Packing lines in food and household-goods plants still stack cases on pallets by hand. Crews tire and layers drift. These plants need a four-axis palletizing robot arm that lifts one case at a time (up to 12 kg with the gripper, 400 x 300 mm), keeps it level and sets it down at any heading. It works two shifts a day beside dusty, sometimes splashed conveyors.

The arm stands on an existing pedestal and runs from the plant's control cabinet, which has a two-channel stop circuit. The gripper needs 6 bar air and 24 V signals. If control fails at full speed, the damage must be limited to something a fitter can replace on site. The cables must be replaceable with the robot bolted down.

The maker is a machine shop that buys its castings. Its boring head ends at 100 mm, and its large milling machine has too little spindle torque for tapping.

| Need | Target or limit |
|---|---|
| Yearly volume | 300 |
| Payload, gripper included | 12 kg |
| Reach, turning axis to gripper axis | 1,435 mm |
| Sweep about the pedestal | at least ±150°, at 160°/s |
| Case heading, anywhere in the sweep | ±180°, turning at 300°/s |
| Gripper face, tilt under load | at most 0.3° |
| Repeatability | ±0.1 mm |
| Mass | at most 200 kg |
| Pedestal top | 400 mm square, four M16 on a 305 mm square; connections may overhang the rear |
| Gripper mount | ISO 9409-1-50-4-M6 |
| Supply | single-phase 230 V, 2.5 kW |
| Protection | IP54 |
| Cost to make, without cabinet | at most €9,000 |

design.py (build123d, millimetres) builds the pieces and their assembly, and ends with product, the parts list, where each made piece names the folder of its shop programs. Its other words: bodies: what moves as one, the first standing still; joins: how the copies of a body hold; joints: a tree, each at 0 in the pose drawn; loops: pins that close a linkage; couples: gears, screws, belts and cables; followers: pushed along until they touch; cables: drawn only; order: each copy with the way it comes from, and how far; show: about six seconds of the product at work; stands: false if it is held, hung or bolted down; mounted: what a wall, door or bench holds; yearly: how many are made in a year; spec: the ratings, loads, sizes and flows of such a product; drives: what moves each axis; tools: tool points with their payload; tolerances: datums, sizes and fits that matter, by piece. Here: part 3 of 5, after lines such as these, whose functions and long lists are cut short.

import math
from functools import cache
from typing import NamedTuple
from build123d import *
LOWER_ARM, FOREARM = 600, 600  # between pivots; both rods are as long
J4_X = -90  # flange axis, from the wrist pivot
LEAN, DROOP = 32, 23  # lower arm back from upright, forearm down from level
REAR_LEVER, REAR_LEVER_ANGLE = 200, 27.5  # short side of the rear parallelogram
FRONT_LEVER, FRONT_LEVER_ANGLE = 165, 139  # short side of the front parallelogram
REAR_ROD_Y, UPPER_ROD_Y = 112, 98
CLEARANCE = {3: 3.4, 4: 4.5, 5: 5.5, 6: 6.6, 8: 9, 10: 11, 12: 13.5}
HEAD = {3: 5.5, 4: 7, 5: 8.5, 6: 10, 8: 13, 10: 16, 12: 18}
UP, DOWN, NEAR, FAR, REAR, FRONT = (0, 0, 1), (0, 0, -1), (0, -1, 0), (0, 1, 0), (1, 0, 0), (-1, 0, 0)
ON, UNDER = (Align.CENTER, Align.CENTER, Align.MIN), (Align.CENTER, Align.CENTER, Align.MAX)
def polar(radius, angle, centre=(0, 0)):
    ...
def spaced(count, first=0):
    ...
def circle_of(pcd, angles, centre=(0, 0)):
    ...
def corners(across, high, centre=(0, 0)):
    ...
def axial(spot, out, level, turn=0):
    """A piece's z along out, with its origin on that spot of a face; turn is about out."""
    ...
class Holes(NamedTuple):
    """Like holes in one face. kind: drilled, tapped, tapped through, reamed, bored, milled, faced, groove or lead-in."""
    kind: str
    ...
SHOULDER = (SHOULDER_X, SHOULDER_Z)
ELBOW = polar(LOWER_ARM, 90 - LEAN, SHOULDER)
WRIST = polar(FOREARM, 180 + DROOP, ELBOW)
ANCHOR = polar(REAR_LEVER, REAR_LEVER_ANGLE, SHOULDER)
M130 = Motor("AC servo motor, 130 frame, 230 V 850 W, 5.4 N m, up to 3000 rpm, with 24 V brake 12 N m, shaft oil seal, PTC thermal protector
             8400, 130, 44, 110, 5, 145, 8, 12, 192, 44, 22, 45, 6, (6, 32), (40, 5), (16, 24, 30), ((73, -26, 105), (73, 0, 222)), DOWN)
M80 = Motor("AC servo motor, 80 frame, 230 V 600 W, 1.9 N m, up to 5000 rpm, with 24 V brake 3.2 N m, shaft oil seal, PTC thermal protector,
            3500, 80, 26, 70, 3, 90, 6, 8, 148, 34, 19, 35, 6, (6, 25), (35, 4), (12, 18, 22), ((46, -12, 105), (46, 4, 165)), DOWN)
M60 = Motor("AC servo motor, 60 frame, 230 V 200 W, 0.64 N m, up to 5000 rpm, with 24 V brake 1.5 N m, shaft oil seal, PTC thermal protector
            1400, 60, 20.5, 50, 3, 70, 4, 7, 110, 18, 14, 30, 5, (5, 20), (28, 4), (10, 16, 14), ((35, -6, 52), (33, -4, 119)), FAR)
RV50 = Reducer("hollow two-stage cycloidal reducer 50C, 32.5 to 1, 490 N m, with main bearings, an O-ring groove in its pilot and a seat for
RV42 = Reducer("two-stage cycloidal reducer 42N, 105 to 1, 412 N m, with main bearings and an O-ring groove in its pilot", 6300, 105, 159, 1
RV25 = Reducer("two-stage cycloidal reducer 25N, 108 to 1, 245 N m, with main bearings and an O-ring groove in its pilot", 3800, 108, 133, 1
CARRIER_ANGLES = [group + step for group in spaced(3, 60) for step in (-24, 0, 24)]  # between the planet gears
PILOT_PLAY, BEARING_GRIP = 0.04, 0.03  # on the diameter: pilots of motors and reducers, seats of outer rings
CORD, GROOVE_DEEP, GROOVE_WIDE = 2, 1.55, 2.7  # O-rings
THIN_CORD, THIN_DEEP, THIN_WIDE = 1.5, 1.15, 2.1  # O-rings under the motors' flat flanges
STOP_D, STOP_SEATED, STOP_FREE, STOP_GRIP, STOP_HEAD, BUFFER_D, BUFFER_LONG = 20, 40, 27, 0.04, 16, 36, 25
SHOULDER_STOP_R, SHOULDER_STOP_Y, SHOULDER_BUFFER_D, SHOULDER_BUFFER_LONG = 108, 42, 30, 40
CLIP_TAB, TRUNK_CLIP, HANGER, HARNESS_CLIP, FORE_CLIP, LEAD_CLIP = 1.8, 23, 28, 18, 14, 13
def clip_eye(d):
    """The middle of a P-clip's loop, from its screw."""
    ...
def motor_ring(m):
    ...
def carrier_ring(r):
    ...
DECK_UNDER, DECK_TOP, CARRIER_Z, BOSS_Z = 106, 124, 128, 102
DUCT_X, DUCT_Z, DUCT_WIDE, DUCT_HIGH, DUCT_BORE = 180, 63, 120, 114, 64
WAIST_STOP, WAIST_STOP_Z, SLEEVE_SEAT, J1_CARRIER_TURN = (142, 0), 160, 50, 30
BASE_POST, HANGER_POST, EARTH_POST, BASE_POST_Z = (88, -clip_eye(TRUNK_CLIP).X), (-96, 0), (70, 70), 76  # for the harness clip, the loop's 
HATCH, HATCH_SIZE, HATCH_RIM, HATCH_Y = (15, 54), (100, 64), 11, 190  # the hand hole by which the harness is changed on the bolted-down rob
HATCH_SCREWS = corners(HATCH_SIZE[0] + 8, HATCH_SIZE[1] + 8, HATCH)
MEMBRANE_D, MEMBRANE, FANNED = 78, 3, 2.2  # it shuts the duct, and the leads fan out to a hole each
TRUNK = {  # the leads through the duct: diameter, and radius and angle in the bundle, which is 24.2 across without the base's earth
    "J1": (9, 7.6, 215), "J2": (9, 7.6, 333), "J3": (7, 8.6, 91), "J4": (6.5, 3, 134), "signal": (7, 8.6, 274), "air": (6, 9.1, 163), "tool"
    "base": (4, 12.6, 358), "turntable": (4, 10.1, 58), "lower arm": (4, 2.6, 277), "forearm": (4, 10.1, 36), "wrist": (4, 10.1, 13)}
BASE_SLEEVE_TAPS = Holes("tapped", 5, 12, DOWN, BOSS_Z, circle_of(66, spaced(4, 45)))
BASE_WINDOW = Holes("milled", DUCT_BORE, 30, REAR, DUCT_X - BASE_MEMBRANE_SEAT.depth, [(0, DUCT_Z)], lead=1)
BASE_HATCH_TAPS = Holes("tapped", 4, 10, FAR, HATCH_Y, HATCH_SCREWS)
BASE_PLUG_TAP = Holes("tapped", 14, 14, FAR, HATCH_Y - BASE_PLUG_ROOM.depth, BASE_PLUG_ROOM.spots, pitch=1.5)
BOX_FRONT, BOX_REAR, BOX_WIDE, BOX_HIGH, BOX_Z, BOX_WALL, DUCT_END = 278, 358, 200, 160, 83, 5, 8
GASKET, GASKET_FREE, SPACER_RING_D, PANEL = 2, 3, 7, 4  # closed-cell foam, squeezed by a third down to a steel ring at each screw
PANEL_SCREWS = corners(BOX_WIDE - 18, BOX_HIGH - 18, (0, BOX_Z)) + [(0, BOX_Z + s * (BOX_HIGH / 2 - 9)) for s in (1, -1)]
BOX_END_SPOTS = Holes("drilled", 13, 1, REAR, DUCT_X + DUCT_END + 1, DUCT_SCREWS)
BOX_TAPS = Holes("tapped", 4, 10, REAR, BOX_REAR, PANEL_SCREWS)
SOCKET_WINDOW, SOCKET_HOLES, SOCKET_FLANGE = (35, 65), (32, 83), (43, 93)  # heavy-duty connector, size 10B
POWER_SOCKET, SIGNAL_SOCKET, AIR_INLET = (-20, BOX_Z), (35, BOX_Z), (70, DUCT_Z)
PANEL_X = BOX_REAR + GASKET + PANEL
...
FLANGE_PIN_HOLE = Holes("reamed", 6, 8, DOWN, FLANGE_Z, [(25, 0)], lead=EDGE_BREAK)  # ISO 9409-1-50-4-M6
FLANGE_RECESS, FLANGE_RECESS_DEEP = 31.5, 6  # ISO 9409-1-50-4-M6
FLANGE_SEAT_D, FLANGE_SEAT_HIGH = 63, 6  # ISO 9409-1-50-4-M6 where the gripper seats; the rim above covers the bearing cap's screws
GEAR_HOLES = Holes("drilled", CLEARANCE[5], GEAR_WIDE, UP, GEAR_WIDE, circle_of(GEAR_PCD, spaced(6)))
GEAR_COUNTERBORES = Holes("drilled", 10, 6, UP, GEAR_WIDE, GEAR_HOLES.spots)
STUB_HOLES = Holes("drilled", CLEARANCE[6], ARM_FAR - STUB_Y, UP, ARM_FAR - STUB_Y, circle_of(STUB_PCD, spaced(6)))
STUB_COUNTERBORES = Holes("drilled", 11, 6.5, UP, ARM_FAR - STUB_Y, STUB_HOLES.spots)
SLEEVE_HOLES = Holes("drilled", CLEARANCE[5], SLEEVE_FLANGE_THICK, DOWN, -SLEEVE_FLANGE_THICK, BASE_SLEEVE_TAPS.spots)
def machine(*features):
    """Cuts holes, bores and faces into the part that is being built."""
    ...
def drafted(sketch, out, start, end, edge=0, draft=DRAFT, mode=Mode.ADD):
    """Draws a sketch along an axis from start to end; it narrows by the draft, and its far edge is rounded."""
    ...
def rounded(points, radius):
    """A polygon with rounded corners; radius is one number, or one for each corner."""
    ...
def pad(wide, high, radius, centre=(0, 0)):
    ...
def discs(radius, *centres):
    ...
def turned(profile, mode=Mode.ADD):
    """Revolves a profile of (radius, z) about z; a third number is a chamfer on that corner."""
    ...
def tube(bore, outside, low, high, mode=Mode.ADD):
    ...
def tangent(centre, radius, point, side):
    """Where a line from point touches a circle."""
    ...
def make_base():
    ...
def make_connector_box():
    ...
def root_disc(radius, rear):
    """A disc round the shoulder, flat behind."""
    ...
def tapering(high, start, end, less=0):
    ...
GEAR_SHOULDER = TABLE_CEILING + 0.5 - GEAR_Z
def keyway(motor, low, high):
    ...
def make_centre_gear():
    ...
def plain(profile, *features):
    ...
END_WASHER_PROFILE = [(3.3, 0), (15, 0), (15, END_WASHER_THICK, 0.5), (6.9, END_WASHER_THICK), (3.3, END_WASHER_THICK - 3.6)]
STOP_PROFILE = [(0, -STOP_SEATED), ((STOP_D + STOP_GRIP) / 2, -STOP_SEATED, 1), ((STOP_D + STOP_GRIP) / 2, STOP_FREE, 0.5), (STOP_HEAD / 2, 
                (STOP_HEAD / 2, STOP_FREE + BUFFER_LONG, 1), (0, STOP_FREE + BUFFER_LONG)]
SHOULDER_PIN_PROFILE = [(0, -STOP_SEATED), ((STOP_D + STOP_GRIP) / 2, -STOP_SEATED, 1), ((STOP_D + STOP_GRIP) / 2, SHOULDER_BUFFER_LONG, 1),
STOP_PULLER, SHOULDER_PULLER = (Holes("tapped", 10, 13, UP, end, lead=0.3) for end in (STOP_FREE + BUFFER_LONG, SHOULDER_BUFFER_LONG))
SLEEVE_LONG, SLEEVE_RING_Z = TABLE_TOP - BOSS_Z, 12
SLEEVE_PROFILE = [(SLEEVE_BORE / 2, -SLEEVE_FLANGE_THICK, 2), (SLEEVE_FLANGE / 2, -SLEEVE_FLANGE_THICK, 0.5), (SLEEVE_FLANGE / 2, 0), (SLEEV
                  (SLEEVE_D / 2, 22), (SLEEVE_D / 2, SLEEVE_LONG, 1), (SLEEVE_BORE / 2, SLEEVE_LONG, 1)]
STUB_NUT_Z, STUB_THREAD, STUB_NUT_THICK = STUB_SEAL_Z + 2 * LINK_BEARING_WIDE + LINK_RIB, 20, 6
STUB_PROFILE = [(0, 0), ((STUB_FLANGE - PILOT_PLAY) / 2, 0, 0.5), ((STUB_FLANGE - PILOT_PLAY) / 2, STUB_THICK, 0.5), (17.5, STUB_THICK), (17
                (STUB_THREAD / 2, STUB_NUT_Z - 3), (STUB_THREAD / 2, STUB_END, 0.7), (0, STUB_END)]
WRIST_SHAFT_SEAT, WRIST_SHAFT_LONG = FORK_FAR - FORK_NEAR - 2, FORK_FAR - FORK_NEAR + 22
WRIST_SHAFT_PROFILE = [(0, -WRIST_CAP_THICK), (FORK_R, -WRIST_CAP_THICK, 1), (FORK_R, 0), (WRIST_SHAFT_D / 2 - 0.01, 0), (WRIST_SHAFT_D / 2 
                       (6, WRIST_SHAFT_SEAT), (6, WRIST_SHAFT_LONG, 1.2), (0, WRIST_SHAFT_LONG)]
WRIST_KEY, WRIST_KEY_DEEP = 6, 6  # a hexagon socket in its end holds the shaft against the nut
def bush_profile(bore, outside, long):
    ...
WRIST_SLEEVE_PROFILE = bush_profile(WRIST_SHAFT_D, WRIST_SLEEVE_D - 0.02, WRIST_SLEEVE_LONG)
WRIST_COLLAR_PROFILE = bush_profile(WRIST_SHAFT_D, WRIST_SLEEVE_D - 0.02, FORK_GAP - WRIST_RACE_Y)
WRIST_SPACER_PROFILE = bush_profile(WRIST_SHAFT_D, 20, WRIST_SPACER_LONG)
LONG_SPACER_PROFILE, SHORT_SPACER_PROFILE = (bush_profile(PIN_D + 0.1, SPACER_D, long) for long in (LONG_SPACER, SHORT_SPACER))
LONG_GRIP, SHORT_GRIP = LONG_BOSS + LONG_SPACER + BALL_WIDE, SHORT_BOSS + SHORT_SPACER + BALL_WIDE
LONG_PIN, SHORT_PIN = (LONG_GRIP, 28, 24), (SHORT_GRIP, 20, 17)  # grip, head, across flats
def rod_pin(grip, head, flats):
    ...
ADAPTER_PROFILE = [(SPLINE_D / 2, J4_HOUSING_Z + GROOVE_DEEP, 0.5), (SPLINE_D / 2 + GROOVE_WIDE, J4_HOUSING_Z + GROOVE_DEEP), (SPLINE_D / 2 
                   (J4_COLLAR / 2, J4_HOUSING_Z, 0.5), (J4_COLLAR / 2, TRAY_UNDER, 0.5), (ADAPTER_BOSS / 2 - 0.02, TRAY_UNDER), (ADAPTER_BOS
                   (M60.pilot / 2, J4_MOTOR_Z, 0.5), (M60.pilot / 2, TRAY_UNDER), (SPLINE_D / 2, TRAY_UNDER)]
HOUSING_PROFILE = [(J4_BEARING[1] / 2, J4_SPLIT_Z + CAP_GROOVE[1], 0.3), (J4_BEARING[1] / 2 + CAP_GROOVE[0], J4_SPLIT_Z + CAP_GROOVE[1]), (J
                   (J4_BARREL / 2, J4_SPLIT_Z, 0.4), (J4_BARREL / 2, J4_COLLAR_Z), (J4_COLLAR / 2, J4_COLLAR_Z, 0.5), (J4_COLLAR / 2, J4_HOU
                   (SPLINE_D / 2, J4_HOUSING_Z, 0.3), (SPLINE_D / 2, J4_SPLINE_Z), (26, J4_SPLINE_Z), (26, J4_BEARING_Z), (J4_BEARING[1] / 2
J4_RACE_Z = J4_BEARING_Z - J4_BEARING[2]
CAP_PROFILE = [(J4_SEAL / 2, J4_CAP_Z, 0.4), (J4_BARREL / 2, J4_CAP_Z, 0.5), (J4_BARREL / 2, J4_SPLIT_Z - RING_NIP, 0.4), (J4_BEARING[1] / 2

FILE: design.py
HUB_PILOT = 14
# Eight M5 at 9 N m clamp cup, hub, inner ring and flange in one stack, on degreased faces: it slips at 130 N m.
HUB_PROFILE = [(HUB_PILOT / 2, J4_RACE_Z + RING_NIP, 0.3), (J4_BEARING[0] / 2, J4_RACE_Z + RING_NIP, 0.3), (J4_BEARING[0] / 2, J4_BEARING_Z), (J4_NECK / 2, J4_BEARING_Z), (J4_NECK / 2, CUP_Z),
               (7.99, CUP_Z), (7.99, CUP_Z + 2.5, 0.3), (5, CUP_Z + 2.5), (5, J4_RACE_Z + 4), (HUB_PILOT / 2, J4_RACE_Z + 4)]
FLANGE_PROFILE = [(0, FLANGE_Z + FLANGE_RECESS_DEEP), (FLANGE_RECESS / 2, FLANGE_Z + FLANGE_RECESS_DEEP), (FLANGE_RECESS / 2, FLANGE_Z, 0.5), (FLANGE_SEAT_D / 2, FLANGE_Z, 1), (FLANGE_SEAT_D / 2, FLANGE_Z + FLANGE_SEAT_HIGH),
                  (J4_BARREL / 2, FLANGE_Z + FLANGE_SEAT_HIGH, 0.5), (J4_BARREL / 2, FLANGE_TOP, 0.5),
                  (J4_NECK / 2, FLANGE_TOP), (J4_NECK / 2, J4_RACE_Z, 0.7), (HUB_PILOT / 2 - 0.01, J4_RACE_Z), (HUB_PILOT / 2 - 0.01, J4_RACE_Z + 3, 0.5), (0, J4_RACE_Z + 3)]


def make_end_washer():
    return plain(END_WASHER_PROFILE)


def make_stop_pin():
    return plain(STOP_PROFILE, STOP_PULLER)


def make_shoulder_pin():
    return plain(SHOULDER_PIN_PROFILE, SHOULDER_PULLER)


def make_cable_sleeve():
    with BuildPart() as sleeve:
        turned(SLEEVE_PROFILE)
        tube(SLEEVE_SEAT - 2 * GROOVE_DEEP, SLEEVE_SEAT + 2, SLEEVE_RING_Z - GROOVE_WIDE / 2, SLEEVE_RING_Z + GROOVE_WIDE / 2, Mode.SUBTRACT)
        machine(SLEEVE_HOLES)
    return sleeve.part


def make_stub_shaft():
    return plain(STUB_PROFILE, STUB_HOLES, STUB_COUNTERBORES)


def make_wrist_shaft():
    with BuildPart() as shaft:
        turned(WRIST_SHAFT_PROFILE)
        machine(Holes("drilled", WRIST_KEY, WRIST_KEY_DEEP + 1, UP, WRIST_SHAFT_LONG))
        hexagon(WRIST_KEY, WRIST_SHAFT_LONG - WRIST_KEY_DEEP, WRIST_SHAFT_LONG, Mode.SUBTRACT)
    return shaft.part


def make_wrist_sleeve():
    return plain(WRIST_SLEEVE_PROFILE)


def make_wrist_collar():
    return plain(WRIST_COLLAR_PROFILE)


def make_wrist_spacer():
    return plain(WRIST_SPACER_PROFILE)


def make_long_spacer():
    return plain(LONG_SPACER_PROFILE)


def make_short_spacer():
    return plain(SHORT_SPACER_PROFILE)


def make_long_pin():
    return rod_pin(*LONG_PIN)


def make_short_pin():
    return rod_pin(*SHORT_PIN)


def make_motor_adapter():
    return plain(ADAPTER_PROFILE, ADAPTER_HOLES, ADAPTER_GROOVE, ADAPTER_TAPS)


def make_output_housing():
    return plain(HOUSING_PROFILE, HOUSING_HOLES, HOUSING_SPLINE_TAPS, HOUSING_CAP_TAPS, *HOUSING_GREASE_TAPS, HOUSING_ZERO_HOLE)


def make_bearing_cap():
    return plain(CAP_PROFILE, CAP_HOLES)


def make_output_hub():
    return plain(HUB_PROFILE, HUB_HOLES)


def make_tool_flange():
    return plain(FLANGE_PROFILE, FLANGE_CUP_TAPS, FLANGE_TOOL_TAPS, FLANGE_PIN_HOLE, FLANGE_ZERO_HOLE)


# ---------------------------------------------------------------- flat pieces: each outline is a sketch
def pierced(outline, *openings):
    with BuildSketch(mode=Mode.PRIVATE) as sketch:
        add(outline)
        for opening in openings:
            add(opening, mode=Mode.SUBTRACT)
    return sketch.sketch_local


def flat(sketch, out, start, thick, *features):
    with BuildPart() as piece:
        drafted(sketch, out, start, start + thick, draft=0)
        if features:
            machine(*features)
    return piece.part


def screw_holes(size, spots):
    return discs(CLEARANCE[size] / 2, *spots)


def rim_gasket(wide, high, centre, band, screws, boss):
    window = pierced(pad(wide - 2 * band, high - 2 * band, 4, centre), discs(boss, *screws))
    return pierced(pad(wide, high, 6, centre), window, discs(SPACER_RING_D / 2, *screws))


def membrane_spot(name):
    _, radius, angle = TRUNK[name]
    return polar(FANNED * radius, angle, (0, DUCT_Z))


def membrane_outline():
    """Each hole is a tenth smaller than its lead; the crimped contacts pass it before they are clipped into their socket."""
    return pierced(discs(MEMBRANE_D / 2, (0, DUCT_Z)), *[discs(0.9 * d / 2, membrane_spot(name)) for name, (d, _, _) in TRUNK.items()])


def base_cover_outline():
    return pierced(pad(*(size + 2 * HATCH_RIM for size in HATCH_SIZE), 6, HATCH), screw_holes(4, HATCH_SCREWS))


def panel_outline():
    return pierced(pad(BOX_WIDE, BOX_HIGH, 7, (0, BOX_Z)), screw_holes(4, PANEL_SCREWS), *[pad(*SOCKET_WINDOW, 3, s) for s in (POWER_SOCKET, SIGNAL_SOCKET)])


def panel_gasket_outline():
    return rim_gasket(BOX_WIDE, BOX_HIGH, (0, BOX_Z), BOX_WALL + 1, PANEL_SCREWS, 8)


def stop_cover_outline():
    return pierced(Pos(STOP_WINDOW) * Rot(0, 0, STOP_WINDOW_ANGLE) * pad(*STOP_COVER, 20), screw_holes(4, TABLE_COVER_TAPS.spots))


def lid_outline():
    return pierced(pad(CASE_WIDE, CASE_HIGH, 6, (0, CASE_Z)), screw_holes(4, LID_SCREWS))


def lid_gasket_outline():
    return rim_gasket(CASE_WIDE, CASE_HIGH, (0, CASE_Z), CASE_WALL + 1, LID_SCREWS, 6.5)


def arm_cover_outline():
    return pierced(rounded([(s * half, u) for s, half, u in ((1, 52, 163), (1, 47, 461), (-1, 47, 461), (-1, 52, 163))], 10), screw_holes(4, ARM_COVER_SCREWS))


def hub_cover_outline():
    return pierced(root_disc(ARM_ROOT_R - 2, ARM_REAR - 2), discs(20), screw_holes(4, HUB_COVER_SCREWS))


def channel_cover_outline():
    return pierced(rounded(tapering(frame_high, *CHANNEL_COVER, -0.5), 4), screw_holes(3, CHANNEL_SCREWS))


def bracket_outline():
    inner, eye, first, last = 84, 19, -18, 35
    with BuildSketch(mode=Mode.PRIVATE) as outline:
        with BuildLine():
            tip, heel, knee = polar(inner, last, SHOULDER), polar(116, first, SHOULDER), (ANCHOR[0] + 13, ANCHOR[1] - 42)
            top, back = tangent(ANCHOR, eye, tip, -1), tangent(ANCHOR, eye, knee, 1)
            Polyline(back, knee, heel, polar(inner, first, SHOULDER))
            ThreePointArc(polar(inner, first, SHOULDER), polar(inner, 0, SHOULDER), tip)
            Line(tip, top)
            ThreePointArc(top, polar(eye, 45, ANCHOR), back)
        make_face()
        fillet([v for v in outline.vertices() if math.dist((v.X, v.Y), ANCHOR) > 30], 6)
    return outline.sketch_local


def make_rod_bracket():
    return flat(bracket_outline(), FAR, BRACKET_Y, BRACKET_THICK, BRACKET_HOLES, BRACKET_DOWEL_HOLES, BRACKET_PIN_HOLE)


def make_connector_panel():
    return flat(panel_outline(), REAR, BOX_REAR + GASKET, PANEL, PANEL_TAPS, PANEL_BAR_TAPS, PANEL_AIR_TAP)


def make_panel_gasket():
    return flat(panel_gasket_outline(), REAR, BOX_REAR, GASKET_FREE)


def make_duct_membrane():
    return flat(membrane_outline(), REAR, BASE_WINDOW.level, MEMBRANE)


def make_base_cover():
    return flat(base_cover_outline(), FAR, HATCH_Y, COVER)


def make_stop_cover():
    return flat(stop_cover_outline(), UP, TABLE_TOP, COVER)


def make_encoder_box_lid():
    return flat(lid_outline(), REAR, CASE_REAR + GASKET, LID)


def make_lid_gasket():
    return flat(lid_gasket_outline(), REAR, CASE_REAR, GASKET_FREE)


def make_arm_cover():
    return flat(arm_cover_outline(), FAR, ARM_FAR, COVER)


def make_hub_cover():
    return flat(hub_cover_outline(), FAR, ARM_FAR, COVER)


def make_channel_cover():
    return flat(channel_cover_outline(), FAR, FRAME_Y, COVER)


BOARD_HOLES, BOARD_CORNER = [(y, z - BOARD_Z) for y, z in BOARD_SCREWS], 2
CELL_PEGS = [(-23.24, 19), (23.24, 7)]  # of the AA cell's holder
BOARD_SOCKETS, SOCKET_HIGH = [(x, -10) for x in (-29.5, -10.5, 4, 18.5, 33)], 10


def make_encoder_board():
    return flat(pierced(pad(BOARD_WIDE, BOARD_HIGH, BOARD_CORNER), discs(1.6, *BOARD_HOLES), discs(1.32, *CELL_PEGS)), UP, 0, BOARD_THICK)


# ---------------------------------------------------------------- bought: servo motors, flange on z = 0, shaft down
def stator_radius(m):
    return round(m.notch * math.sqrt(2) - 3)


def journal(m):
    return m.shaft + 3


def shaft_shoulder(m):
    return -m.pilot_high - 1


def key_centre(m):
    return -m.shaft_long + 2 + m.key[1] / 2


def motor_section(m, less=0):
    h, n = m.frame / 2 - less, m.notch
    quarter = [(h, -n), (h, n), (n, n)]
    points = [(x * c - y * s, x * s + y * c) for c, s in ((1, 0), (0, 1), (-1, 0), (0, -1)) for x, y in quarter]
    return rounded(points, (1.5, 1.5, 2.5) * 4)


def motor_socket(m, which):
    high, wide, _ = m.plug
    with Locations(Vector(m.sockets[which]) - Vector(1, 0, 0)):
        Box(high + 2, wide, wide)
        fillet(edges(Select.LAST).filter_by(Axis.Z).group_by(Axis.X)[-1], high / 3)


def plug_place(m, which):
    return Plane(Vector(m.sockets[which]) + Vector(m.outlet) * m.plug[1] / 2, x_dir=REAR, z_dir=m.outlet).location


def make_motor_housing(m):
    pilot = (m.pilot - PILOT_PLAY) / 2
    with BuildPart() as housing:
        drafted(pad(m.frame, m.frame, m.frame / 9), UP, 0, m.flange, draft=0)
        drafted(motor_section(m), UP, m.flange, m.body, 1.5, 0)
        for z in (round(0.15 * m.body), round(0.7 * m.body)):  # the seams of end shield and brake
            drafted(pierced(discs(m.frame), motor_section(m, 0.6)), UP, z, z + 0.8, draft=0, mode=Mode.SUBTRACT)
        turned([(0, -m.pilot_high), (pilot, -m.pilot_high, 0.5), (pilot, 0), (0, 0)])
        if m is not M130:  # a flute runs beside each corner
            with Locations((0, 0, m.flange)):
                with PolarLocations(m.frame / 2, 4):
                    with Locations(*[(0, s * (m.notch - 4)) for s in (1, -1)]):
                        Cylinder(0.8, m.body - m.flange, align=ON, mode=Mode.SUBTRACT)
        motor_socket(m, 0)
        if m is M60:  # its power socket stands on a foot with two screws
            (_, across, along), wide = m.sockets[0], m.plug[1]
            drafted(pad(wide - 2, 2 * wide, 3, (across, along)), REAR, m.frame / 2 - 1, m.frame / 2 + 2, draft=0)
            heads = Holes("drilled", wide / 8, 1.5, REAR, m.frame / 2 + 4, [(across, along + s * 0.76 * wide) for s in (1, -1)])
            drafted(discs(wide / 6, *heads.spots), REAR, m.frame / 2 + 2, heads.level, 0.4, 0)
            machine(heads)
        seat, wide = journal(m) + 0.5, m.frame / 10
        turned([(0, -9), (journal(m) / 2 + 0.05, -9), (journal(m) / 2 + 0.05, 2), (seat, 2), (seat, 2 + wide), (stator_radius(m), 2 + wide), (stator_radius(m), m.body - wide - 2),
                (seat, m.body - wide - 2), (seat, m.body - 2), (journal(m) / 2 + 1, m.body - 2), (journal(m) / 2 + 1, m.body), (0, m.body)], Mode.SUBTRACT)
        tube(0, m.seal[0], -m.pilot_high, m.seal[1] - m.pilot_high, Mode.SUBTRACT)
        machine(Holes("drilled", CLEARANCE[m.screw], m.flange, UP, m.flange, circle_of(m.pcd, spaced(4, 45))))
    return housing.part


def make_motor_stator(m):
    r, low, high = stator_radius(m), 0.2 * m.body, 0.6 * m.body
    bore, turn = round(0.6 * r) + 0.5, 0.06 * m.body
    return plain([(bore, low), (bore + 2, low), (bore + 2, low - turn, 2), (r - 3, low - turn, 2), (r - 3, low), (r, low), (r, high), (r - 3, high), (r - 3, high + turn, 2), (bore + 2, high + turn, 2), (bore + 2, high), (bore, high)])


def make_motor_rotor(m):
    magnets, r = round(0.6 * stator_radius(m)), journal(m) / 2
    with BuildPart() as rotor:
        turned([(0, -m.shaft_long), (m.shaft / 2 - 0.01, -m.shaft_long, 0.5), (m.shaft / 2 - 0.01, shaft_shoulder(m)), (r, shaft_shoulder(m)), (r, 0.2 * m.body), (magnets, 0.2 * m.body), (magnets, 0.6 * m.body),
                (r, 0.6 * m.body), (r, m.body - 1), (4, m.body - 1), (4, m.body + m.cap / 2), (0, m.body + m.cap / 2)])
        with BuildSketch(Plane.YZ.offset(m.shaft / 2 - 3.5)):
            with Locations((0, key_centre(m))):
                SlotOverall(m.key[1], m.key[0], rotation=90)
        extrude(amount=5, mode=Mode.SUBTRACT)
        machine(motor_end_tap(m))
    return rotor.part


def motor_end_tap(m):
    return Holes("tapped", m.end_screw, 16, DOWN, -m.shaft_long)


def make_motor_bearing(m):
    r, wide = journal(m) / 2, m.frame / 10
    return plain([(r + 0.02, 0), (1.3 * r, 0), (1.3 * r, 0.6), (1.7 * r, 0.6), (1.7 * r, 0), (2 * r + 0.5, 0), (2 * r + 0.5, wide), (1.7 * r, wide), (1.7 * r, wide - 0.6), (1.3 * r, wide - 0.6), (1.3 * r, wide), (r + 0.02, wide)])


def make_motor_brake(m):
    r, top = stator_radius(m) - 2, m.body - m.frame / 10 - 2
    low, bore = 0.7 * m.body, journal(m) / 2
    return plain([(bore + 0.05, low), (r, low), (r, low + 3), (r - 4, low + 3), (r - 4, low + 6), (r, low + 6), (r, top), (2 * bore + 2, top), (2 * bore + 2, top - 1), (bore + 2, top - 1), (bore + 2, low + 6), (bore + 0.05, low + 6)])


def make_motor_encoder(m):
    r, top = m.frame * 0.27, m.body + m.cap * 0.7
    return plain([(journal(m) / 2 + 1, m.body), (r, m.body), (r, top - 3), (r + 1, top - 3), (r + 1, top), (0, top), (0, top - 2), (4.05, top - 2), (4.05, m.body + 2), (journal(m) / 2 + 1, m.body + 2)])


def make_motor_cap(m):
    end = m.body + m.cap
    with BuildPart() as cap:
        if m is M130:  # round, with cooling ribs
            turned([(0, m.body), (42, m.body), (40, end, 1.5), (0, end)])
            with BuildSketch(Plane.XY.offset(m.body)):
                with PolarLocations(42.5, 24):
                    Rectangle(7, 5)
            extrude(amount=m.cap - 2)
            drafted(rounded([(30, -22), (52, -22), (64, -12), (64, 12), (52, 22), (30, 22)], 0), UP, end - 27, end - 1, draft=0)
        else:
            h, c = m.frame / 2 - 2, 2 * m.notch - m.frame / 2 + 2
            drafted(rounded([(h, -c), (h, c), (c, h), (-c, h), (-h, c), (-h, -c), (-c, -h), (c, -h)], 3), UP, m.body, end, 1.5, 0)
            sunk = Holes("drilled", m.frame / 10, 4, UP, end, circle_of(0.78 * m.frame, spaced(4, 45)))
            machine(sunk)
            drafted(discs(0.4 * sunk.d, *sunk.spots), UP, end - sunk.depth, end - 1, 0.4, 0)  # the heads of its four screws
            machine(sunk._replace(d=0.4 * sunk.d, depth=3))
        motor_socket(m, 1)
        tube(0, m.frame * 0.54 + 4, m.body, end - 2.5, Mode.SUBTRACT)
    return cap.part


def make_motor_plug(m):
    high, wide, long = m.plug
    with BuildPart() as plug:
        drafted(pad(high - 0.4, wide - 1, high / 3), UP, 0, long * 0.7, 1, 0)
        Cylinder(high / 2 - 1, long, align=ON)
    return plug.part


def make_key(m):
    with BuildPart() as key:
        with BuildSketch(Plane.YZ):
            SlotOverall(m.key[1], m.key[0], rotation=90)
        extrude(amount=m.key[0])
    return key.part


# ---------------------------------------------------------------- bought: cycloidal reducers, their teeth not drawn
def reducer_room(r):
    """The case's bore, the carrier's radius under the bearings, and where the pin ring begins and ends."""
    return r.pilot / 2 - 5, r.output / 2 - 7, 12 - r.back, r.nose - 19


def case_screw_spots(r):
    return circle_of(r.pcd, spaced(r.screws, 180 / r.screws))


def carrier_taps(r):
    return Holes("tapped through", r.output_screw, min(2 * r.output_screw, 21), UP, r.face, circle_of(r.output_pcd, CARRIER_ANGLES))


def make_reducer_case(r):
    bore, _, low, high = reducer_room(r)
    p, groove = (r.pilot - PILOT_PLAY) / 2, -r.back / 2
    with BuildPart() as case:
        turned([(bore, -r.back), (p, -r.back, 0.7), (p, groove - GROOVE_WIDE / 2), (p - GROOVE_DEEP, groove - GROOVE_WIDE / 2), (p - GROOVE_DEEP, groove + GROOVE_WIDE / 2), (p, groove + GROOVE_WIDE / 2), (p, 0),
                (r.flange / 2, 0, 0.5), (r.flange / 2, r.thick, 0.5), (p, r.thick), (p, r.nose, 0.7), (bore, r.nose), (bore, high), (bore - 3, high), (bore - 3, low), (bore, low)])
        with BuildSketch(Plane.XY.offset(low + 0.5)):  # the ring pins
            with PolarLocations(bore - 3, 40):
                Circle(2)
        extrude(amount=high - low - 1)
        machine(Holes("drilled", CLEARANCE[r.screw], r.thick, UP, r.thick, case_screw_spots(r)))
    return case.part


INPUT_FLANGE = 8
INPUT_SHOULDER_Z = TABLE_UNDER - GEAR_Z + INPUT_FLANGE + 1  # of the waist's input hub, on its lower bearing


def make_reducer_carrier(r):
    _, seat, low, high = reducer_room(r)
    out = (r.output - PILOT_PLAY) / 2
    with BuildPart() as carrier:
        tube(r.bore + 0.1, 2 * seat, -r.back, low - 0.5)
        turned([(r.bore / 2 + 0.05, high + 0.5), (seat, high + 0.5), (seat, high + 12), (out, high + 12), (out, r.face, 0.5), (r.bore / 2 + 0.05, r.face)])
        with Locations((0, 0, low - 0.5)):
            with PolarLocations(r.cranks + 3, 3, 60):  # the posts through the discs
                Cylinder(r.output / 13, high - low + 1, align=ON)
        machine(Holes("drilled", 12, high + 6 + r.back, DOWN, -r.back, circle_of(2 * r.cranks, spaced(3))))
        machine(Holes("drilled", 2 * (r.cranks - r.sun) + 0.6, 7, UP, high + 11, circle_of(2 * r.cranks, spaced(3))), carrier_taps(r))
        if r is RV50:  # the seat of the input's lower bearing, with a shoulder under its outer ring
            seat = Holes("bored", GEAR_BEARING[1], INPUT_SHOULDER_Z + GEAR_BEARING[2] + r.back, DOWN, -r.back, lead=0.5)
            machine(seat, seat._replace(d=seat.d - 8, depth=low - 0.5 + r.back, lead=0))
    return carrier.part


def make_reducer_disc(r):
    bore, _, low, high = reducer_room(r)
    with BuildPart() as disc:
        with BuildSketch():
            with BuildLine():
                Spline(*[polar(bore - 6.4 + (-1) ** k, a) for k, a in enumerate(spaced(78))], periodic=True)
            make_face()
            Circle(r.bore / 2 + 1, mode=Mode.SUBTRACT)
            with PolarLocations(r.cranks, 3):
                Circle(r.output / 14, mode=Mode.SUBTRACT)
            with PolarLocations(r.cranks + 3, 3, 60):
                Circle(r.output / 13 + 1.5, mode=Mode.SUBTRACT)
        extrude(amount=(high - low) / 2 - 0.5)
    return disc.part


def make_reducer_crank(r):
    _, _, low, high = reducer_room(r)
    cam, planet = r.output / 14, r.cranks - r.sun - 0.1
    return plain([(0, -r.back + 1), (6, -r.back + 1), (6, low), (cam, low), (cam, high), (6, high), (6, high + 4.5), (planet, high + 4.5), (planet, high + 10.5), (0, high + 10.5)])


def make_reducer_bearing(r):
    bore, seat, _, _ = reducer_room(r)
    third = (bore - seat) / 3
    return plain([(seat + 0.02, 0), (seat + third, 0), (seat + third, 1), (bore - third, 1), (bore - third, 0), (bore, 0), (bore, 12), (bore - third, 12), (bore - third, 11), (seat + third, 11), (seat + third, 12), (seat + 0.02, 12)])


def make_reducer_seal(r):
    return make_shaft_seal(r.output, r.pilot - 10, 6)


def make_input_gear(r, m, shoulder):
    """Keyed on the motor's shaft, whose shoulder lies at that z of the reducer."""
    _, _, _, high = reducer_room(r)
    end = shoulder + m.shaft_long + shaft_shoulder(m) + 1
    with BuildPart() as gear:
        turned([(m.shaft / 2, shoulder, 0.5), (r.bore / 2 - 0.5, shoulder), (r.bore / 2 - 0.5, end + 2), (r.sun, end + 4), (r.sun, high + 11), (3.3, high + 11), (3.3, end), (m.shaft / 2, end)])
        keyway(m, shoulder, end)
    return gear.part


INPUT_HUB_TAPS = Holes("tapped through", 5, INPUT_FLANGE, DOWN, TABLE_UNDER - GEAR_Z, GEAR_HOLES.spots)


def make_input_hub():
    top, (_, _, _, high) = TABLE_UNDER - GEAR_Z, reducer_room(RV50)
    return plain([(GEAR_SPIGOT / 2, top, 0.4), (46, top), (46, top + INPUT_FLANGE), (32.5, top + INPUT_FLANGE), (32.5, INPUT_SHOULDER_Z), (GEAR_HUB / 2, INPUT_SHOULDER_Z), (GEAR_HUB / 2, 2, 0.5),
                  (RV50.sun, 2), (RV50.sun, high + 11), (GEAR_BORE / 2, high + 11), (GEAR_BORE / 2, top + 4), (GEAR_SPIGOT / 2, top + 4)], INPUT_HUB_TAPS)


# ---------------------------------------------------------------- bought: strain wave set, its flexspline and wave generator in the wrist's heights
def make_circular_spline():
    return plain(bush_profile(50.9, SPLINE_D - 0.02, SPLINE_THICK), Holes("drilled", 3.5, SPLINE_THICK, UP, SPLINE_THICK, HOUSING_SPLINE_TAPS.spots))


def make_flexspline():
    top, boss = J4_SPLINE_Z + SPLINE_THICK, CUP_Z + CUP_BOSS
    return plain([(8, CUP_Z), (16, CUP_Z), (16, CUP_Z + 0.4), (22.8, CUP_Z + 0.4), (24.9, CUP_Z + 2.4), (24.9, J4_SPLINE_Z - 0.6), (25.2, J4_SPLINE_Z), (25.2, top), (24.3, top), (24.3, CUP_Z + 2.7), (22.5, CUP_Z + 1), (16, CUP_Z + 1), (16, boss), (8, boss)],
                 Holes("drilled", CLEARANCE[5], CUP_BOSS, UP, boss, HUB_HOLES.spots))


def make_wave_generator():
    top, hub = J4_SPLINE_Z + SPLINE_THICK - 0.3, J4_MOTOR_Z + shaft_shoulder(M60)
    with BuildPart() as plug:
        turned([(2.75, J4_SPLINE_Z - 3), (13, J4_SPLINE_Z - 3), (13, J4_SPLINE_Z), (24.15, J4_SPLINE_Z), (24.15, top), (22.2, top), (22.2, top - 3), (19.4, top - 3), (19.4, top), (13, top), (13, hub),
                (M60.shaft / 2, hub, 0.5), (M60.shaft / 2, J4_SPLINE_Z), (2.75, J4_SPLINE_Z)])
        keyway(M60, J4_SPLINE_Z, hub)
    return plug.part


# ---------------------------------------------------------------- bought: bearings, seals and fittings
def make_crossed_roller_ring(outer):
    bore, outside, wide = J4_BEARING
    p, h, c = 23.4, 2.7, wide / 2
    if outer:
        return plain([(p + 0.25, 0), (outside / 2, 0, 0.4), (outside / 2, wide, 0.4), (p + 0.25, wide), (p + 0.25, c + h), (p + 0.25 + h, c), (p + 0.25, c - h)])
    return plain([(bore / 2, 0, 0.5), (p - 0.25, 0), (p - 0.25, c - h), (p, c - h), (p + h, c), (p, c + h), (p - 0.25, c + h), (p - 0.25, wide), (bore / 2, wide, 0.5)])


def make_taper_cup(bore, outside, wide, cup, cone):
    return plain([(0.41 * outside, 0), (outside / 2, 0, 0.6), (outside / 2, cup), (0.41 * outside + 0.24 * cup, cup)])


def make_taper_cone(bore, outside, wide, cup, cone):
    rib, race = bore / 2 + 0.2 * (outside - bore), 0.41 * outside - 0.04
    return plain([(bore / 2, wide - cone), (rib - 1, wide - cone), (rib - 1, 1.5), (race + 0.36, 1.5), (race + 0.24 * (cup - 1), cup - 1), (rib, cup), (rib, wide), (bore / 2, wide, 0.6)])


def make_ball_ring(bore, outside, wide, outer):
    third = (outside - bore) / 6
    r, land = bore / 2 + third + 0.03 * outer, outside / 2 - third
    groove = [(r - deep, wide / 2 + z) for deep, z in ((0, -2), (1, -1), (1, 1), (0, 2))]
    if outer:
        return plain([(r, 0.5), (land, 0.5), (land, 0), (outside / 2, 0, 0.3), (outside / 2, wide, 0.3), (land, wide), (land, wide - 0.5), (r, wide - 0.5), *groove[::-1]])
    return plain([(bore / 2, 0, 0.3), (r, 0), *groove, (r, wide), (bore / 2, wide, 0.3)])


def make_shaft_seal(shaft, outside, wide):
    """The air side lies on z = 0."""
    r, h = shaft / 2, (outside - shaft) / 2
    return plain([(r + a * h, b * wide) for a, b in ((0.93, 0), (1, 0.1), (1, 0.9), (0.93, 1), (0.74, 1), (0.72, 0.28), (0.36, 0.28), (0.36, 0.9), (0.2, 0.95), (0, 0.72), (0.18, 0.28), (0.2, 0))])


def make_end_cap():
    return plain([(0, 4), (0, 2.5), (21.5, 2.5), (21.5, 0), (23.5, 0, 0.4), (23.5, 4, 0.4)])


def make_o_ring(middle, cord=CORD):
    with BuildPart() as ring:
        Torus(middle / 2, cord / 2)
    return ring.part

def make_stop_buffer():
    return plain(bush_profile(STOP_HEAD - 0.5, BUFFER_D, BUFFER_LONG))


def make_shoulder_buffer():
    return plain(bush_profile(STOP_D - 0.5, SHOULDER_BUFFER_D, SHOULDER_BUFFER_LONG))


def make_wave_spring():
    """Four waves, standing on z = 0."""
    thick = 0.6
    wave = (SPRING_HIGH + SPRING_PRESSED - thick) / 2
    rims = [Edge.make_spline([(*polar(d / 2, a), wave * (1 + math.cos(math.radians(4 * a)))) for a in spaced(48)], periodic=True) for d in (70, 77.5)]
    with BuildPart() as spring:
        extrude(Face.make_surface_from_curves(*rims), thick, dir=UP)
    return spring.part


def make_spacer_ring():
    return plain([(2.15, 0), (SPACER_RING_D / 2, 0), (SPACER_RING_D / 2, GASKET), (2.15, GASKET)])


def make_grommet():
    bore = HARNESS_CLIP / 2
    return plain([(bore, -2.5, 1), (23, -2.5, 1), (23, 0), (20, 0), (20, COVER), (23, COVER), (23, COVER + 2.5, 1), (bore, COVER + 2.5, 1)])


def make_cable_bush():
    bore, r = HARNESS_CLIP / 2, ARM_CABLE_HOLES.d / 2 + 0.3
    return plain([(bore, -7, 1), (r, -7, 1), (r, 0), (16.5, 0), (16.5, 2.5, 1), (bore, 2.5, 1)])


def hexagon(across, low, high, mode=Mode.ADD):
    with BuildSketch(mode=Mode.PRIVATE) as outline:
        RegularPolygon(across / 2, 6, major_radius=False)
    drafted(outline.sketch_local, UP, low, high, draft=0, mode=mode)


def make_rod_end_eye():
    """The ball's centre is the origin, its bore runs along y, the shank points down."""
    with BuildPart() as eye:
        Cylinder(15, 12, rotation=(90, 0, 0))
        fillet(eye.edges().filter_by(GeomType.CIRCLE), 1.8)
        turned([(0, -ROD_END_LONG), (8.75, -ROD_END_LONG), (8.75, -22), (5.9, -13), (0, -13)])
        hexagon(19, -ROD_END_LONG, -ROD_END_LONG + 6.5)
        tube(0, 12, -ROD_END_LONG, -ROD_END_LONG + 22, Mode.SUBTRACT)
        Sphere(11.14, mode=Mode.SUBTRACT)
    return eye.part


def make_rod_end_ball():
    with BuildPart() as ball:
        Sphere(11.11)
        Box(23, BALL_WIDE, 23, mode=Mode.INTERSECT)
        Cylinder(PIN_D / 2, BALL_WIDE, rotation=(90, 0, 0), mode=Mode.SUBTRACT)
    return ball.part


@cache
def make_cap_screw(d, long):
    with BuildPart() as screw:
        turned([(0, -long), (d / 2, -long, min(0.12 * d, 0.6)), (d / 2, 0), (HEAD[d] / 2, 0), (HEAD[d] / 2, d, d / 10), (0, d)])
        hexagon({3: 2.5, 4: 3, 5: 4, 6: 5, 8: 6, 10: 8, 12: 10}[d], 0.45 * d, d, Mode.SUBTRACT)
    return screw.part


@cache
def make_button_screw(d, long):
    with BuildPart() as screw:
        turned([(0, -long), (d / 2, -long, 0.12 * d), (d / 2, 0), (0.95 * d, 0), (0.95 * d, 0.08 * d), (0.75 * d, 0.34 * d), (0.42 * d, 0.55 * d), (0, 0.55 * d)])
        hexagon(d / 2 + 0.5, 0.2 * d, d, Mode.SUBTRACT)
    return screw.part


@cache
def make_countersunk_screw(d, long):
    with BuildPart() as screw:
        turned([(0, -long), (d / 2, -long, 0.6), (d / 2, -0.62 * d), (1.12 * d, 0), (0, 0)])
        hexagon(d / 2 + 1, -0.42 * d, 0, Mode.SUBTRACT)
    return screw.part


def make_set_screw(d, long):
    with BuildPart() as screw:
        turned([(0, -long), (d / 2, -long, 0.6), (d / 2, 0, 0.4), (0, 0)])
        hexagon(d / 2, 0.5 - long / 2, 0, Mode.SUBTRACT)
    return screw.part


def make_nut(high, insert=0):
    with BuildPart() as nut:
        hexagon(18, 0, high)
        turned([(6, 0), (9, 0), (10.4, 1.1), (10.4, high - 1.1), (9, high), (6, high)], Mode.INTERSECT)
        if insert:
            turned([(6, high), (8.45, high), (8.45, high + insert, 1.2), (6, high + insert)])
    return nut.part


def make_lock_nut():
    with BuildPart() as nut:
        turned([(STUB_THREAD / 2, 0), (16, 0, 1), (16, STUB_NUT_THICK), (STUB_THREAD / 2, STUB_NUT_THICK)])
        with PolarLocations(16, 4):
            Box(4, 4, STUB_NUT_THICK, align=ON, mode=Mode.SUBTRACT)
    return nut.part


def make_washer():
    return plain([(6.5, 0), (12, 0), (12, WASHER_THICK), (6.5, WASHER_THICK)])


def make_dowel():
    return plain([(0, 0), (3, 0, 0.6), (3, 20, 0.6), (0, 20)])


def make_grease_nipple():
    with BuildPart() as nipple:
        turned([(0.8, -5.5), (3, -5.5, 0.5), (3, 1), (2.4, 4), (2.2, 6), (3.2, 7.5), (3.2, 8.6), (1.8, 10.5), (0.8, 10.5)])
        hexagon(7, 0.8, 4)
    return nipple.part


def make_fitting(thread, long, across, high, bore):
    """A cable gland or the air inlet; its thread points down."""
    with BuildPart() as fitting:
        hexagon(across, 0, high / 4)
        turned([(0, -long), (thread / 2, -long, 0.4), (thread / 2, 0), (across / 2 - 0.5, 0), (across / 2 - 0.5, high, across / 7), (0, high)])
        turned([(0, -long), (min(bore, thread - 2.4) / 2, -long), (min(bore, thread - 2.4) / 2, 1), (bore / 2, 1), (bore / 2, high), (0, high)], Mode.SUBTRACT)
    return fitting.part


def make_air_elbow():
    """Its thread points down, its tube comes from +x."""
    reach, high = AIR_ELBOW
    with BuildPart() as elbow:
        turned([(0, -4), (2.5, -4, 0.4), (2.5, 0), (3.5, 0), (3.5, 4), (5.5, 4), (5.5, high), (0, high)])
        hexagon(8, 0, 4)
        drafted(discs(6.4, (0, high)), REAR, -6, reach - 2.5, 0.6, 0)
        drafted(discs(5, (0, high)), REAR, reach - 2.5, reach, 0.3, 0)
        machine(Holes("drilled", 2.5, high + 5, DOWN, -4), Holes("drilled", 2.5, reach + 2, REAR, reach, [(0, high)]), Holes("drilled", 6.2, 17, REAR, reach, [(0, high)]))
    return elbow.part


def make_limit_switch_body():
    """It lies on z = 0; its plunger looks along -x, and its lead leaves along +x."""
    (long, wide, high), (free, pressed) = SWITCH, PLUNGER_TRAVEL
    with BuildPart() as body:
        drafted(pad(long, wide, 2, (long / 2, 0)), UP, 0, high, 1, 0)
        drafted(discs(6, (0, high / 2)), REAR, 0, -2.5, draft=0)
        drafted(pad(6.2, 6.2, 0, (0, high / 2)), REAR, -2.5, 8, draft=0, mode=Mode.SUBTRACT)
        drafted(pad(9.2, 9.2, 0, (0, high / 2)), REAR, 6 + free, 8 + pressed, draft=0, mode=Mode.SUBTRACT)
        machine(SWITCH_HOLES)
    return body.part


def make_limit_switch_plunger():
    middle = SWITCH[2] / 2
    with BuildPart() as plunger:
        drafted(pad(6, 6, 0, (0, middle)), REAR, -PLUNGER_OUT - 2, 6, draft=0)
        drafted(pad(9, 9, 0, (0, middle)), REAR, 6, 8, draft=0)
        drafted(discs(ROLLER_D / 2, (-PLUNGER_OUT, 0)), UP, middle - 2, middle + 2, draft=0)
    return plunger.part


def make_standoff():
    with BuildPart() as standoff:
        hexagon(10, 0, STANDOFF)
        turned([(0, -10), (3, -10, 0.6), (3, 0), (0, 0)])
        machine(STANDOFF_TAP)
    return standoff.part


def make_panel_socket(rows, columns):
    with BuildPart() as socket:
        drafted(pad(*SOCKET_FLANGE, 4), UP, 0, 4, draft=0)
        drafted(pad(SOCKET_FLANGE[0] - 2, SOCKET_WINDOW[1] + 7, 5), UP, 4, 27, 1, 0)
        drafted(pad(SOCKET_WINDOW[0] - 1, SOCKET_WINDOW[1] - 1, 3), UP, 0, -14, draft=0)
        drafted(pad(*SOCKET_WINDOW, 3), UP, 12, 27, draft=0, mode=Mode.SUBTRACT)
        with Locations((0, 0, 12)):
            with GridLocations(26 / columns, 56 / rows, columns, rows):
                Box(1.6, 1.6, 10, align=ON)
        machine(Holes("drilled", CLEARANCE[4], 4, UP, 4, corners(*SOCKET_HOLES)))
    return socket.part


def make_tool_socket():
    """Its lead leaves along +x."""
    with BuildPart() as socket:
        drafted(pad(16, 44, 4), UP, 0, 4, draft=0)
        drafted(pad(16, 22, 2), UP, 4, 15, 1, 0)
        tube(9, 12, 15, 24)
        machine(Holes("drilled", CLEARANCE[4], 4, UP, 4, TOOL_SOCKET_SCREWS))
    return socket.part


def make_p_clip(d, screw):
    """The bundle runs along y."""
    eye = clip_eye(d)
    with BuildPart() as clip:
        drafted(discs(eye.Z - 0.2, (eye.X, eye.Z)), FAR, -6, 6, draft=0)
        drafted(rounded([(eye.X, -6), (6, -6), (6, 6), (eye.X, 6)], (0, 4, 4, 0)), UP, 0, CLIP_TAB, draft=0)
        drafted(discs(d / 2, (eye.X, eye.Z)), FAR, -6, 6, draft=0, mode=Mode.SUBTRACT)
        machine(Holes("drilled", CLEARANCE[screw], CLIP_TAB, UP, CLIP_TAB))
    return clip.part


def make_earth_bar():
    wide, long, high = EARTH_BAR_SIZE
    with BuildPart() as bar:
        Box(wide, long, high, align=ON)
        machine(EARTH_BAR_HOLES, Holes("drilled", 5, high - 2, UP, high, [(0, y) for y in EARTH_WAYS]))
        with Locations(*[axial((y, high / 2), REAR, wide / 2) for y in EARTH_WAYS]):  # the terminals' screws
            Cylinder(3, 3, align=ON)
    return bar.part


def make_ring_terminal():
    with BuildPart() as terminal:
        tube(5.3, 10, 0, 1)
        with Locations((10, 0, 0)):
            Box(12, 5, 1, align=ON)
        with Locations((13, 0, 0)):
            Box(8, 5, 5, align=ON)
    return terminal.part


# ---------------------------------------------------------------- places
def on(holes, piece, lift=0, frame=Location()):
    return [frame * holes.frame * axial(spot, holes.out, holes.level + lift * sum(holes.out)) * piece for spot in holes.spots]


ARM = Location((SHOULDER[0], 0, SHOULDER[1]), (0, LEAN, 0))
FORE = Location((ELBOW[0], 0, ELBOW[1]), (0, -DROOP, 0))
LINK = Pos(ELBOW[0], 0, ELBOW[1])
HAND = Pos(WRIST[0], 0, WRIST[1])
J4_AXIS = HAND * Pos(J4_X, 0, 0)
LINK_REAR, LINK_FRONT, LEVER = polar(REAR_LEVER, REAR_LEVER_ANGLE, ELBOW), polar(FRONT_LEVER, FRONT_LEVER_ANGLE, ELBOW), polar(FRONT_LEVER, FRONT_LEVER_ANGLE, WRIST)

MOTOR_AT = {1: axial(J1_MOTOR, UP, TABLE_TOP, J1_MOTOR_ANGLE - 90), 2: axial(SHOULDER, NEAR, J2_MOTOR_Y), 3: FORE * axial((0, 0), NEAR, J3_MOTOR_Y), 4: J4_AXIS * axial((0, 0), UP, J4_MOTOR_Z, -90)}
MOTORS = {1: M130, 2: M130, 3: M80, 4: M60}
PINION_TURN = J1_MOTOR_ANGLE + 180 + 180 / PINION_TEETH
ROTOR_AT = {**MOTOR_AT, 1: axial(J1_MOTOR, UP, TABLE_TOP, PINION_TURN)}
REDUCERS = {1: RV50, 2: RV42, 3: RV25}
CASE_AT = {1: axial((0, 0), DOWN, TABLE_UNDER, -J1_MOTOR_ANGLE), 2: axial(SHOULDER, FAR, J2_SEAT_Y), 3: FORE * axial((0, 0), FAR, J3_SEAT_Y)}
CARRIER_AT = {1: axial((0, 0), DOWN, TABLE_UNDER, J1_CARRIER_TURN), 2: ARM * axial((0, 0), FAR, J2_SEAT_Y, 90), 3: ARM * axial(TIP, FAR, J3_SEAT_Y, -90)}
INPUT_SHOULDER = {2: J2_MOTOR_Y - shaft_shoulder(M130) - J2_SEAT_Y, 3: J3_MOTOR_Y - shaft_shoulder(M80) - J3_SEAT_Y}
INPUT_END = {j: reducer_room(REDUCERS[j])[3] + 11 for j in (2, 3)}
ROD_AT = [Location((ANCHOR[0], REAR_ROD_Y, ANCHOR[1]), (0, LEAN, 0)), Location((LINK_FRONT[0], UPPER_ROD_Y, LINK_FRONT[1]), (0, -90 - DROOP, 0))]
ROD_NEAR_END, ROD_FAR_END = Rot(180, 0, 0), Pos(0, 0, FOREARM)
SHORT_PIN_AT = [axial(ANCHOR, FAR, BRACKET_Y), axial(LINK_REAR, FAR, REAR_ROD_Y - BALL_WIDE / 2)]
LONG_PIN_AT = [axial(LINK_FRONT, NEAR, LINK_NEAR + LONG_BOSS), axial(LEVER, FAR, LEVER_Y - LONG_BOSS)]
PIN_NUT_AT = [p * Pos(0, 0, SHORT_GRIP) for p in SHORT_PIN_AT] + [p * Pos(0, 0, LONG_GRIP) for p in LONG_PIN_AT] + [axial(WRIST, FAR, FORK_FAR + 1)]
STOP_AT = [axial(WAIST_STOP, UP, WAIST_STOP_Z), ARM * axial(ELBOW_STOP, NEAR, ELBOW_STOP_Y)]
LINK_BEARING_AT = [axial(ELBOW, NEAR, LINK_RIB_Y), axial(ELBOW, FAR, LINK_RIB_Y + LINK_RIB)]
WRIST_BEARING_AT = [axial(WRIST, NEAR, -WRIST_SHOULDER_Y), axial(WRIST, FAR, WRIST_SHOULDER_Y)]
LINK_BEARING, WRIST_BEARING = (25, 47, LINK_BEARING_WIDE, 11.5, 15), (15, 35, WRIST_BEARING_WIDE, 10, 11)
GEAR_BEARING_AT = [Pos(0, 0, GEAR_Z + GEAR_SHOULDER), Pos(0, 0, TABLE_UNDER - INPUT_SHOULDER_Z - GEAR_BEARING[2])]
GREASE_IN = [frame * axial(h.spots[0], h.out, h.level) for frame, h in ((Location(), TABLE_GREASE_TAPS), (Location(), TABLE_J2_GREASE_TAPS), (FORE, FORE_GREASE_TAPS), (J4_AXIS, HOUSING_GREASE_TAPS[0]))]
GREASE_OUT = [axial(TABLE_GREASE_TAPS.spots[1], UP, TABLE_TOP), *[frame * axial(h.spots[0], h.out, h.level) for frame, h in zip((ARM, ARM, J4_AXIS), (*ARM_GREASE_TAPS, HOUSING_GREASE_TAPS[1]))]]
EARTH_AT = [axial(EARTH_POST, DOWN, BASE_POST_Z, 40), axial(TABLE_DECK_TAPS.spots[1], UP, TABLE_TOP, 170),
            FORE * axial(FORE_LEAD_TAPS.spots[1], FAR, FRAME_Y, -45), HAND * axial(WRIST_HARNESS_TAPS.spots[1], FAR, TRAY_FAR, -12), ARM * axial(ARM_EARTH_TAP.spots[0], FAR, ARM_WEB_Y, 180)]
EARTH_BAR_AT = axial(EARTH_BAR, FRONT, PANEL_X - PANEL, 180)
LEAD_CLIP_AT = [axial(TABLE_WALL_TAP.spots[0], REAR, TABLE_WALL_TAP.level), HAND * axial(WRIST_HARNESS_TAPS.spots[0], FAR, TRAY_FAR, -90)]
FORE_CLIP_AT = FORE * axial(FORE_LEAD_TAPS.spots[0], FAR, FRAME_Y, 90)
STANDOFF_AT = axial(TABLE_STANDOFF_TAP.spots[0], REAR, TABLE_STANDOFF_TAP.level, 180)
BASE_CLIP_AT, HANGER_AT, WAIST_CLIP_AT = axial(BASE_POST, DOWN, BASE_POST_Z, -90), axial(HANGER_POST, DOWN, BASE_POST_Z), STANDOFF_AT * Pos(0, 0, STANDOFF)
CLIP_AT = [axial(TABLE_DECK_TAPS.spots[0], UP, TABLE_TOP), FORE * axial(FORE_HARNESS_TAP.spots[0], FAR, J3_SEAT_Y, 90)]
ARM_CLIP_AT = ARM * axial(ARM_HARNESS_TAP.spots[0], NEAR, ARM_RIB_Y, 210)
SWITCH_AT = FORE * axial((SWITCH_X, 0), FAR, TIP_Y)
AIR_ELBOW_AT = HAND * axial(WRIST_AIR_IN.spots[0], FAR, WRIST_AIR_IN.level)
BOARD_AT = axial((0, BOARD_Z), REAR, BOARD_X)
TOOL_SOCKET_AT = HAND * axial(TOOL_SOCKET, FAR, WRIST_SOCKET_TAPS.level, 90)


def motor_bearings(*joints):
    piece, m = make_motor_bearing(MOTORS[joints[0]]), MOTORS[joints[0]]
    return [MOTOR_AT[j] * Pos(0, 0, z) * piece for j in joints for z in (2, m.body - 2 - m.frame / 10)]


def motor_seals(*joints):
    m = MOTORS[joints[0]]
    return each([MOTOR_AT[j] * axial((0, 0), DOWN, m.seal[1] - m.pilot_high) for j in joints], make_shaft_seal(journal(m), *m.seal))


def motor_plugs(*joints):
    piece = make_motor_plug(MOTORS[joints[0]])
    return [MOTOR_AT[j] * plug_place(MOTORS[j], which) * piece for j in joints for which in (0, 1)]


def motor_screws(joint, long):
    m = MOTORS[joint]
    return [MOTOR_AT[joint] * Pos(*p, m.flange) * make_cap_screw(m.screw, long) for p in circle_of(m.pcd, spaced(4, 45))]


def key_place(joint):
    return ROTOR_AT[joint] * Pos(MOTORS[joint].shaft / 2 - 3.5, 0, key_centre(MOTORS[joint]))


def each(places, piece):
    return [place * piece for place in places]


def reducer_bearings(j):
    return each([CASE_AT[j] * Pos(0, 0, z) for z in (-REDUCERS[j].back, reducer_room(REDUCERS[j])[3])], make_reducer_bearing(REDUCERS[j]))


def reducer_discs(j):
    _, _, low, high = reducer_room(REDUCERS[j])
    return each([CARRIER_AT[j] * Pos(0, 0, low + 0.3), CARRIER_AT[j] * Pos(0, 0, high - 0.3) * Rot(180, 0, 0)], make_reducer_disc(REDUCERS[j]))


def reducer_cranks(j):
    return each([CARRIER_AT[j] * Pos(*p) for p in circle_of(2 * REDUCERS[j].cranks, spaced(3))], make_reducer_crank(REDUCERS[j]))


def reducer_seal(j):
    return CASE_AT[j] * Pos(0, 0, REDUCERS[j].nose) * Rot(180, 0, 0) * make_reducer_seal(REDUCERS[j])


def case_screws(j, long):
    r = REDUCERS[j]
    return [CASE_AT[j] * Pos(*p, r.thick) * make_cap_screw(r.screw, long) for p in case_screw_spots(r)]


def carrier_screws(j, grip, long):
    r = REDUCERS[j]
    return [CARRIER_AT[j] * Pos(*p, r.face + grip) * make_cap_screw(r.output_screw, long) for p in carrier_taps(r).spots]


def motor_rings(*joints):
    return each([MOTOR_AT[j] * Pos(0, 0, -THIN_DEEP / 2) for j in joints], make_o_ring(motor_ring(MOTORS[joints[0]]), THIN_CORD))


def pilot_ring(j):
    return CASE_AT[j] * Pos(0, 0, -REDUCERS[j].back / 2) * make_o_ring(REDUCERS[j].pilot - GROOVE_DEEP)


def face_ring(j):
    return CARRIER_AT[j] * Pos(0, 0, REDUCERS[j].face + GROOVE_DEEP / 2) * make_o_ring(carrier_ring(REDUCERS[j]))


if __name__ == "__main__":
    assembly = Compound(children=[
        Location() * make_base(),  # Base-1
        Location() * make_duct_membrane(),  # Duct membrane-1
        Location() * make_connector_box(),  # Connector box-1
        *on(BOX_END_SPOTS, make_cap_screw(6, 20), -1),  # Duct screw
        Location() * make_panel_gasket(),  # Panel gasket-1
        *(on(BOX_TAPS, make_spacer_ring()) + on(CASE_LID_TAPS, make_spacer_ring())),  # Spacer ring
        Location() * make_connector_panel(),  # Connector panel-1
        *on(BOX_TAPS, make_button_screw(4, 12), GASKET + PANEL),  # Panel screw
        axial(POWER_SOCKET, REAR, PANEL_X) * make_panel_socket(7, 3),  # Power socket-1
        axial(SIGNAL_SOCKET, REAR, PANEL_X) * make_panel_socket(8, 3),  # Signal socket-1
        *on(PANEL_TAPS, make_cap_screw(4, 8), 4),  # Socket screw
        EARTH_BAR_AT * make_earth_bar(),  # Earth bar-1
        *on(EARTH_BAR_HOLES, make_cap_screw(4, 16), 0, EARTH_BAR_AT),  # Earth bar screw
        axial(AIR_INLET, REAR, PANEL_X) * make_fitting(12, 14, 14, 16, 6),  # Air inlet-1
        *each(EARTH_AT, make_ring_terminal()),  # Earth terminal
        *each([p * Pos(0, 0, 1) for p in EARTH_AT], make_cap_screw(5, 10)),  # Earth screw
        BASE_CLIP_AT * make_p_clip(TRUNK_CLIP, 6),  # Base clip-1
        HANGER_AT * make_p_clip(HANGER, 6),  # Loop hanger-1
        STANDOFF_AT * make_standoff(),  # Standoff-1
        WAIST_CLIP_AT * make_p_clip(TRUNK_CLIP, 6),  # Waist clip-1
        *each([p * Pos(0, 0, CLIP_TAB) for p in (BASE_CLIP_AT, HANGER_AT, WAIST_CLIP_AT)], make_cap_screw(6, 12)),  # Base clip screw
        *each([*CLIP_AT, ARM_CLIP_AT], make_p_clip(HARNESS_CLIP, 5)),  # Harness clip
        *each(LEAD_CLIP_AT, make_p_clip(LEAD_CLIP, 5)),  # Lead clip
        FORE_CLIP_AT * make_p_clip(FORE_CLIP, 5),  # Forearm clip-1
        *each([p * Pos(0, 0, CLIP_TAB) for p in (*CLIP_AT, *LEAD_CLIP_AT, FORE_CLIP_AT, ARM_CLIP_AT)], make_cap_screw(5, 10)),  # Harness clip screw
        Pos(0, 0, BOSS_Z) * make_cable_sleeve(),  # Cable sleeve-1
        Pos(0, 0, BOSS_Z + SLEEVE_RING_Z) * make_o_ring(SLEEVE_SEAT - GROOVE_DEEP),  # Sleeve O-ring-1
        *on(BASE_SLEEVE_TAPS, make_cap_screw(5, 16), SLEEVE_FLANGE_THICK),  # Sleeve screw
        *on(BASE_PLUG_TAP, make_set_screw(14, 10)),  # Sump plug
        Location() * make_base_cover(),  # Base cover-1
        *on(BASE_HATCH_TAPS, make_button_screw(4, 8), COVER),  # Base cover screw

        CASE_AT[1] * make_reducer_case(RV50),  # J1 reducer case-1
        CARRIER_AT[1] * make_reducer_carrier(RV50),  # J1 reducer carrier-1
        *reducer_bearings(1),  # J1 reducer main bearing
        *reducer_discs(1),  # J1 reducer cycloid disc
        *reducer_cranks(1),  # J1 reducer crankshaft
        reducer_seal(1),  # J1 reducer lip seal-1
        CASE_AT[1] * make_input_hub(),  # J1 reducer input hub-1
        pilot_ring(1),  # J1 case O-ring-1
        face_ring(1),  # J1 carrier O-ring-1
        *case_screws(1, 40),  # J1 case screw
        *carrier_screws(1, CARRIER_Z - BOSS_Z, 45),  # J1 carrier screw
        axial((0, 0), UP, GEAR_Z, J1_MOTOR_ANGLE) * make_centre_gear(),  # Centre gear-1
        *on(GEAR_COUNTERBORES, make_cap_screw(5, 20), -GEAR_COUNTERBORES.depth, axial((0, 0), UP, GEAR_Z, J1_MOTOR_ANGLE)),  # Centre gear screw
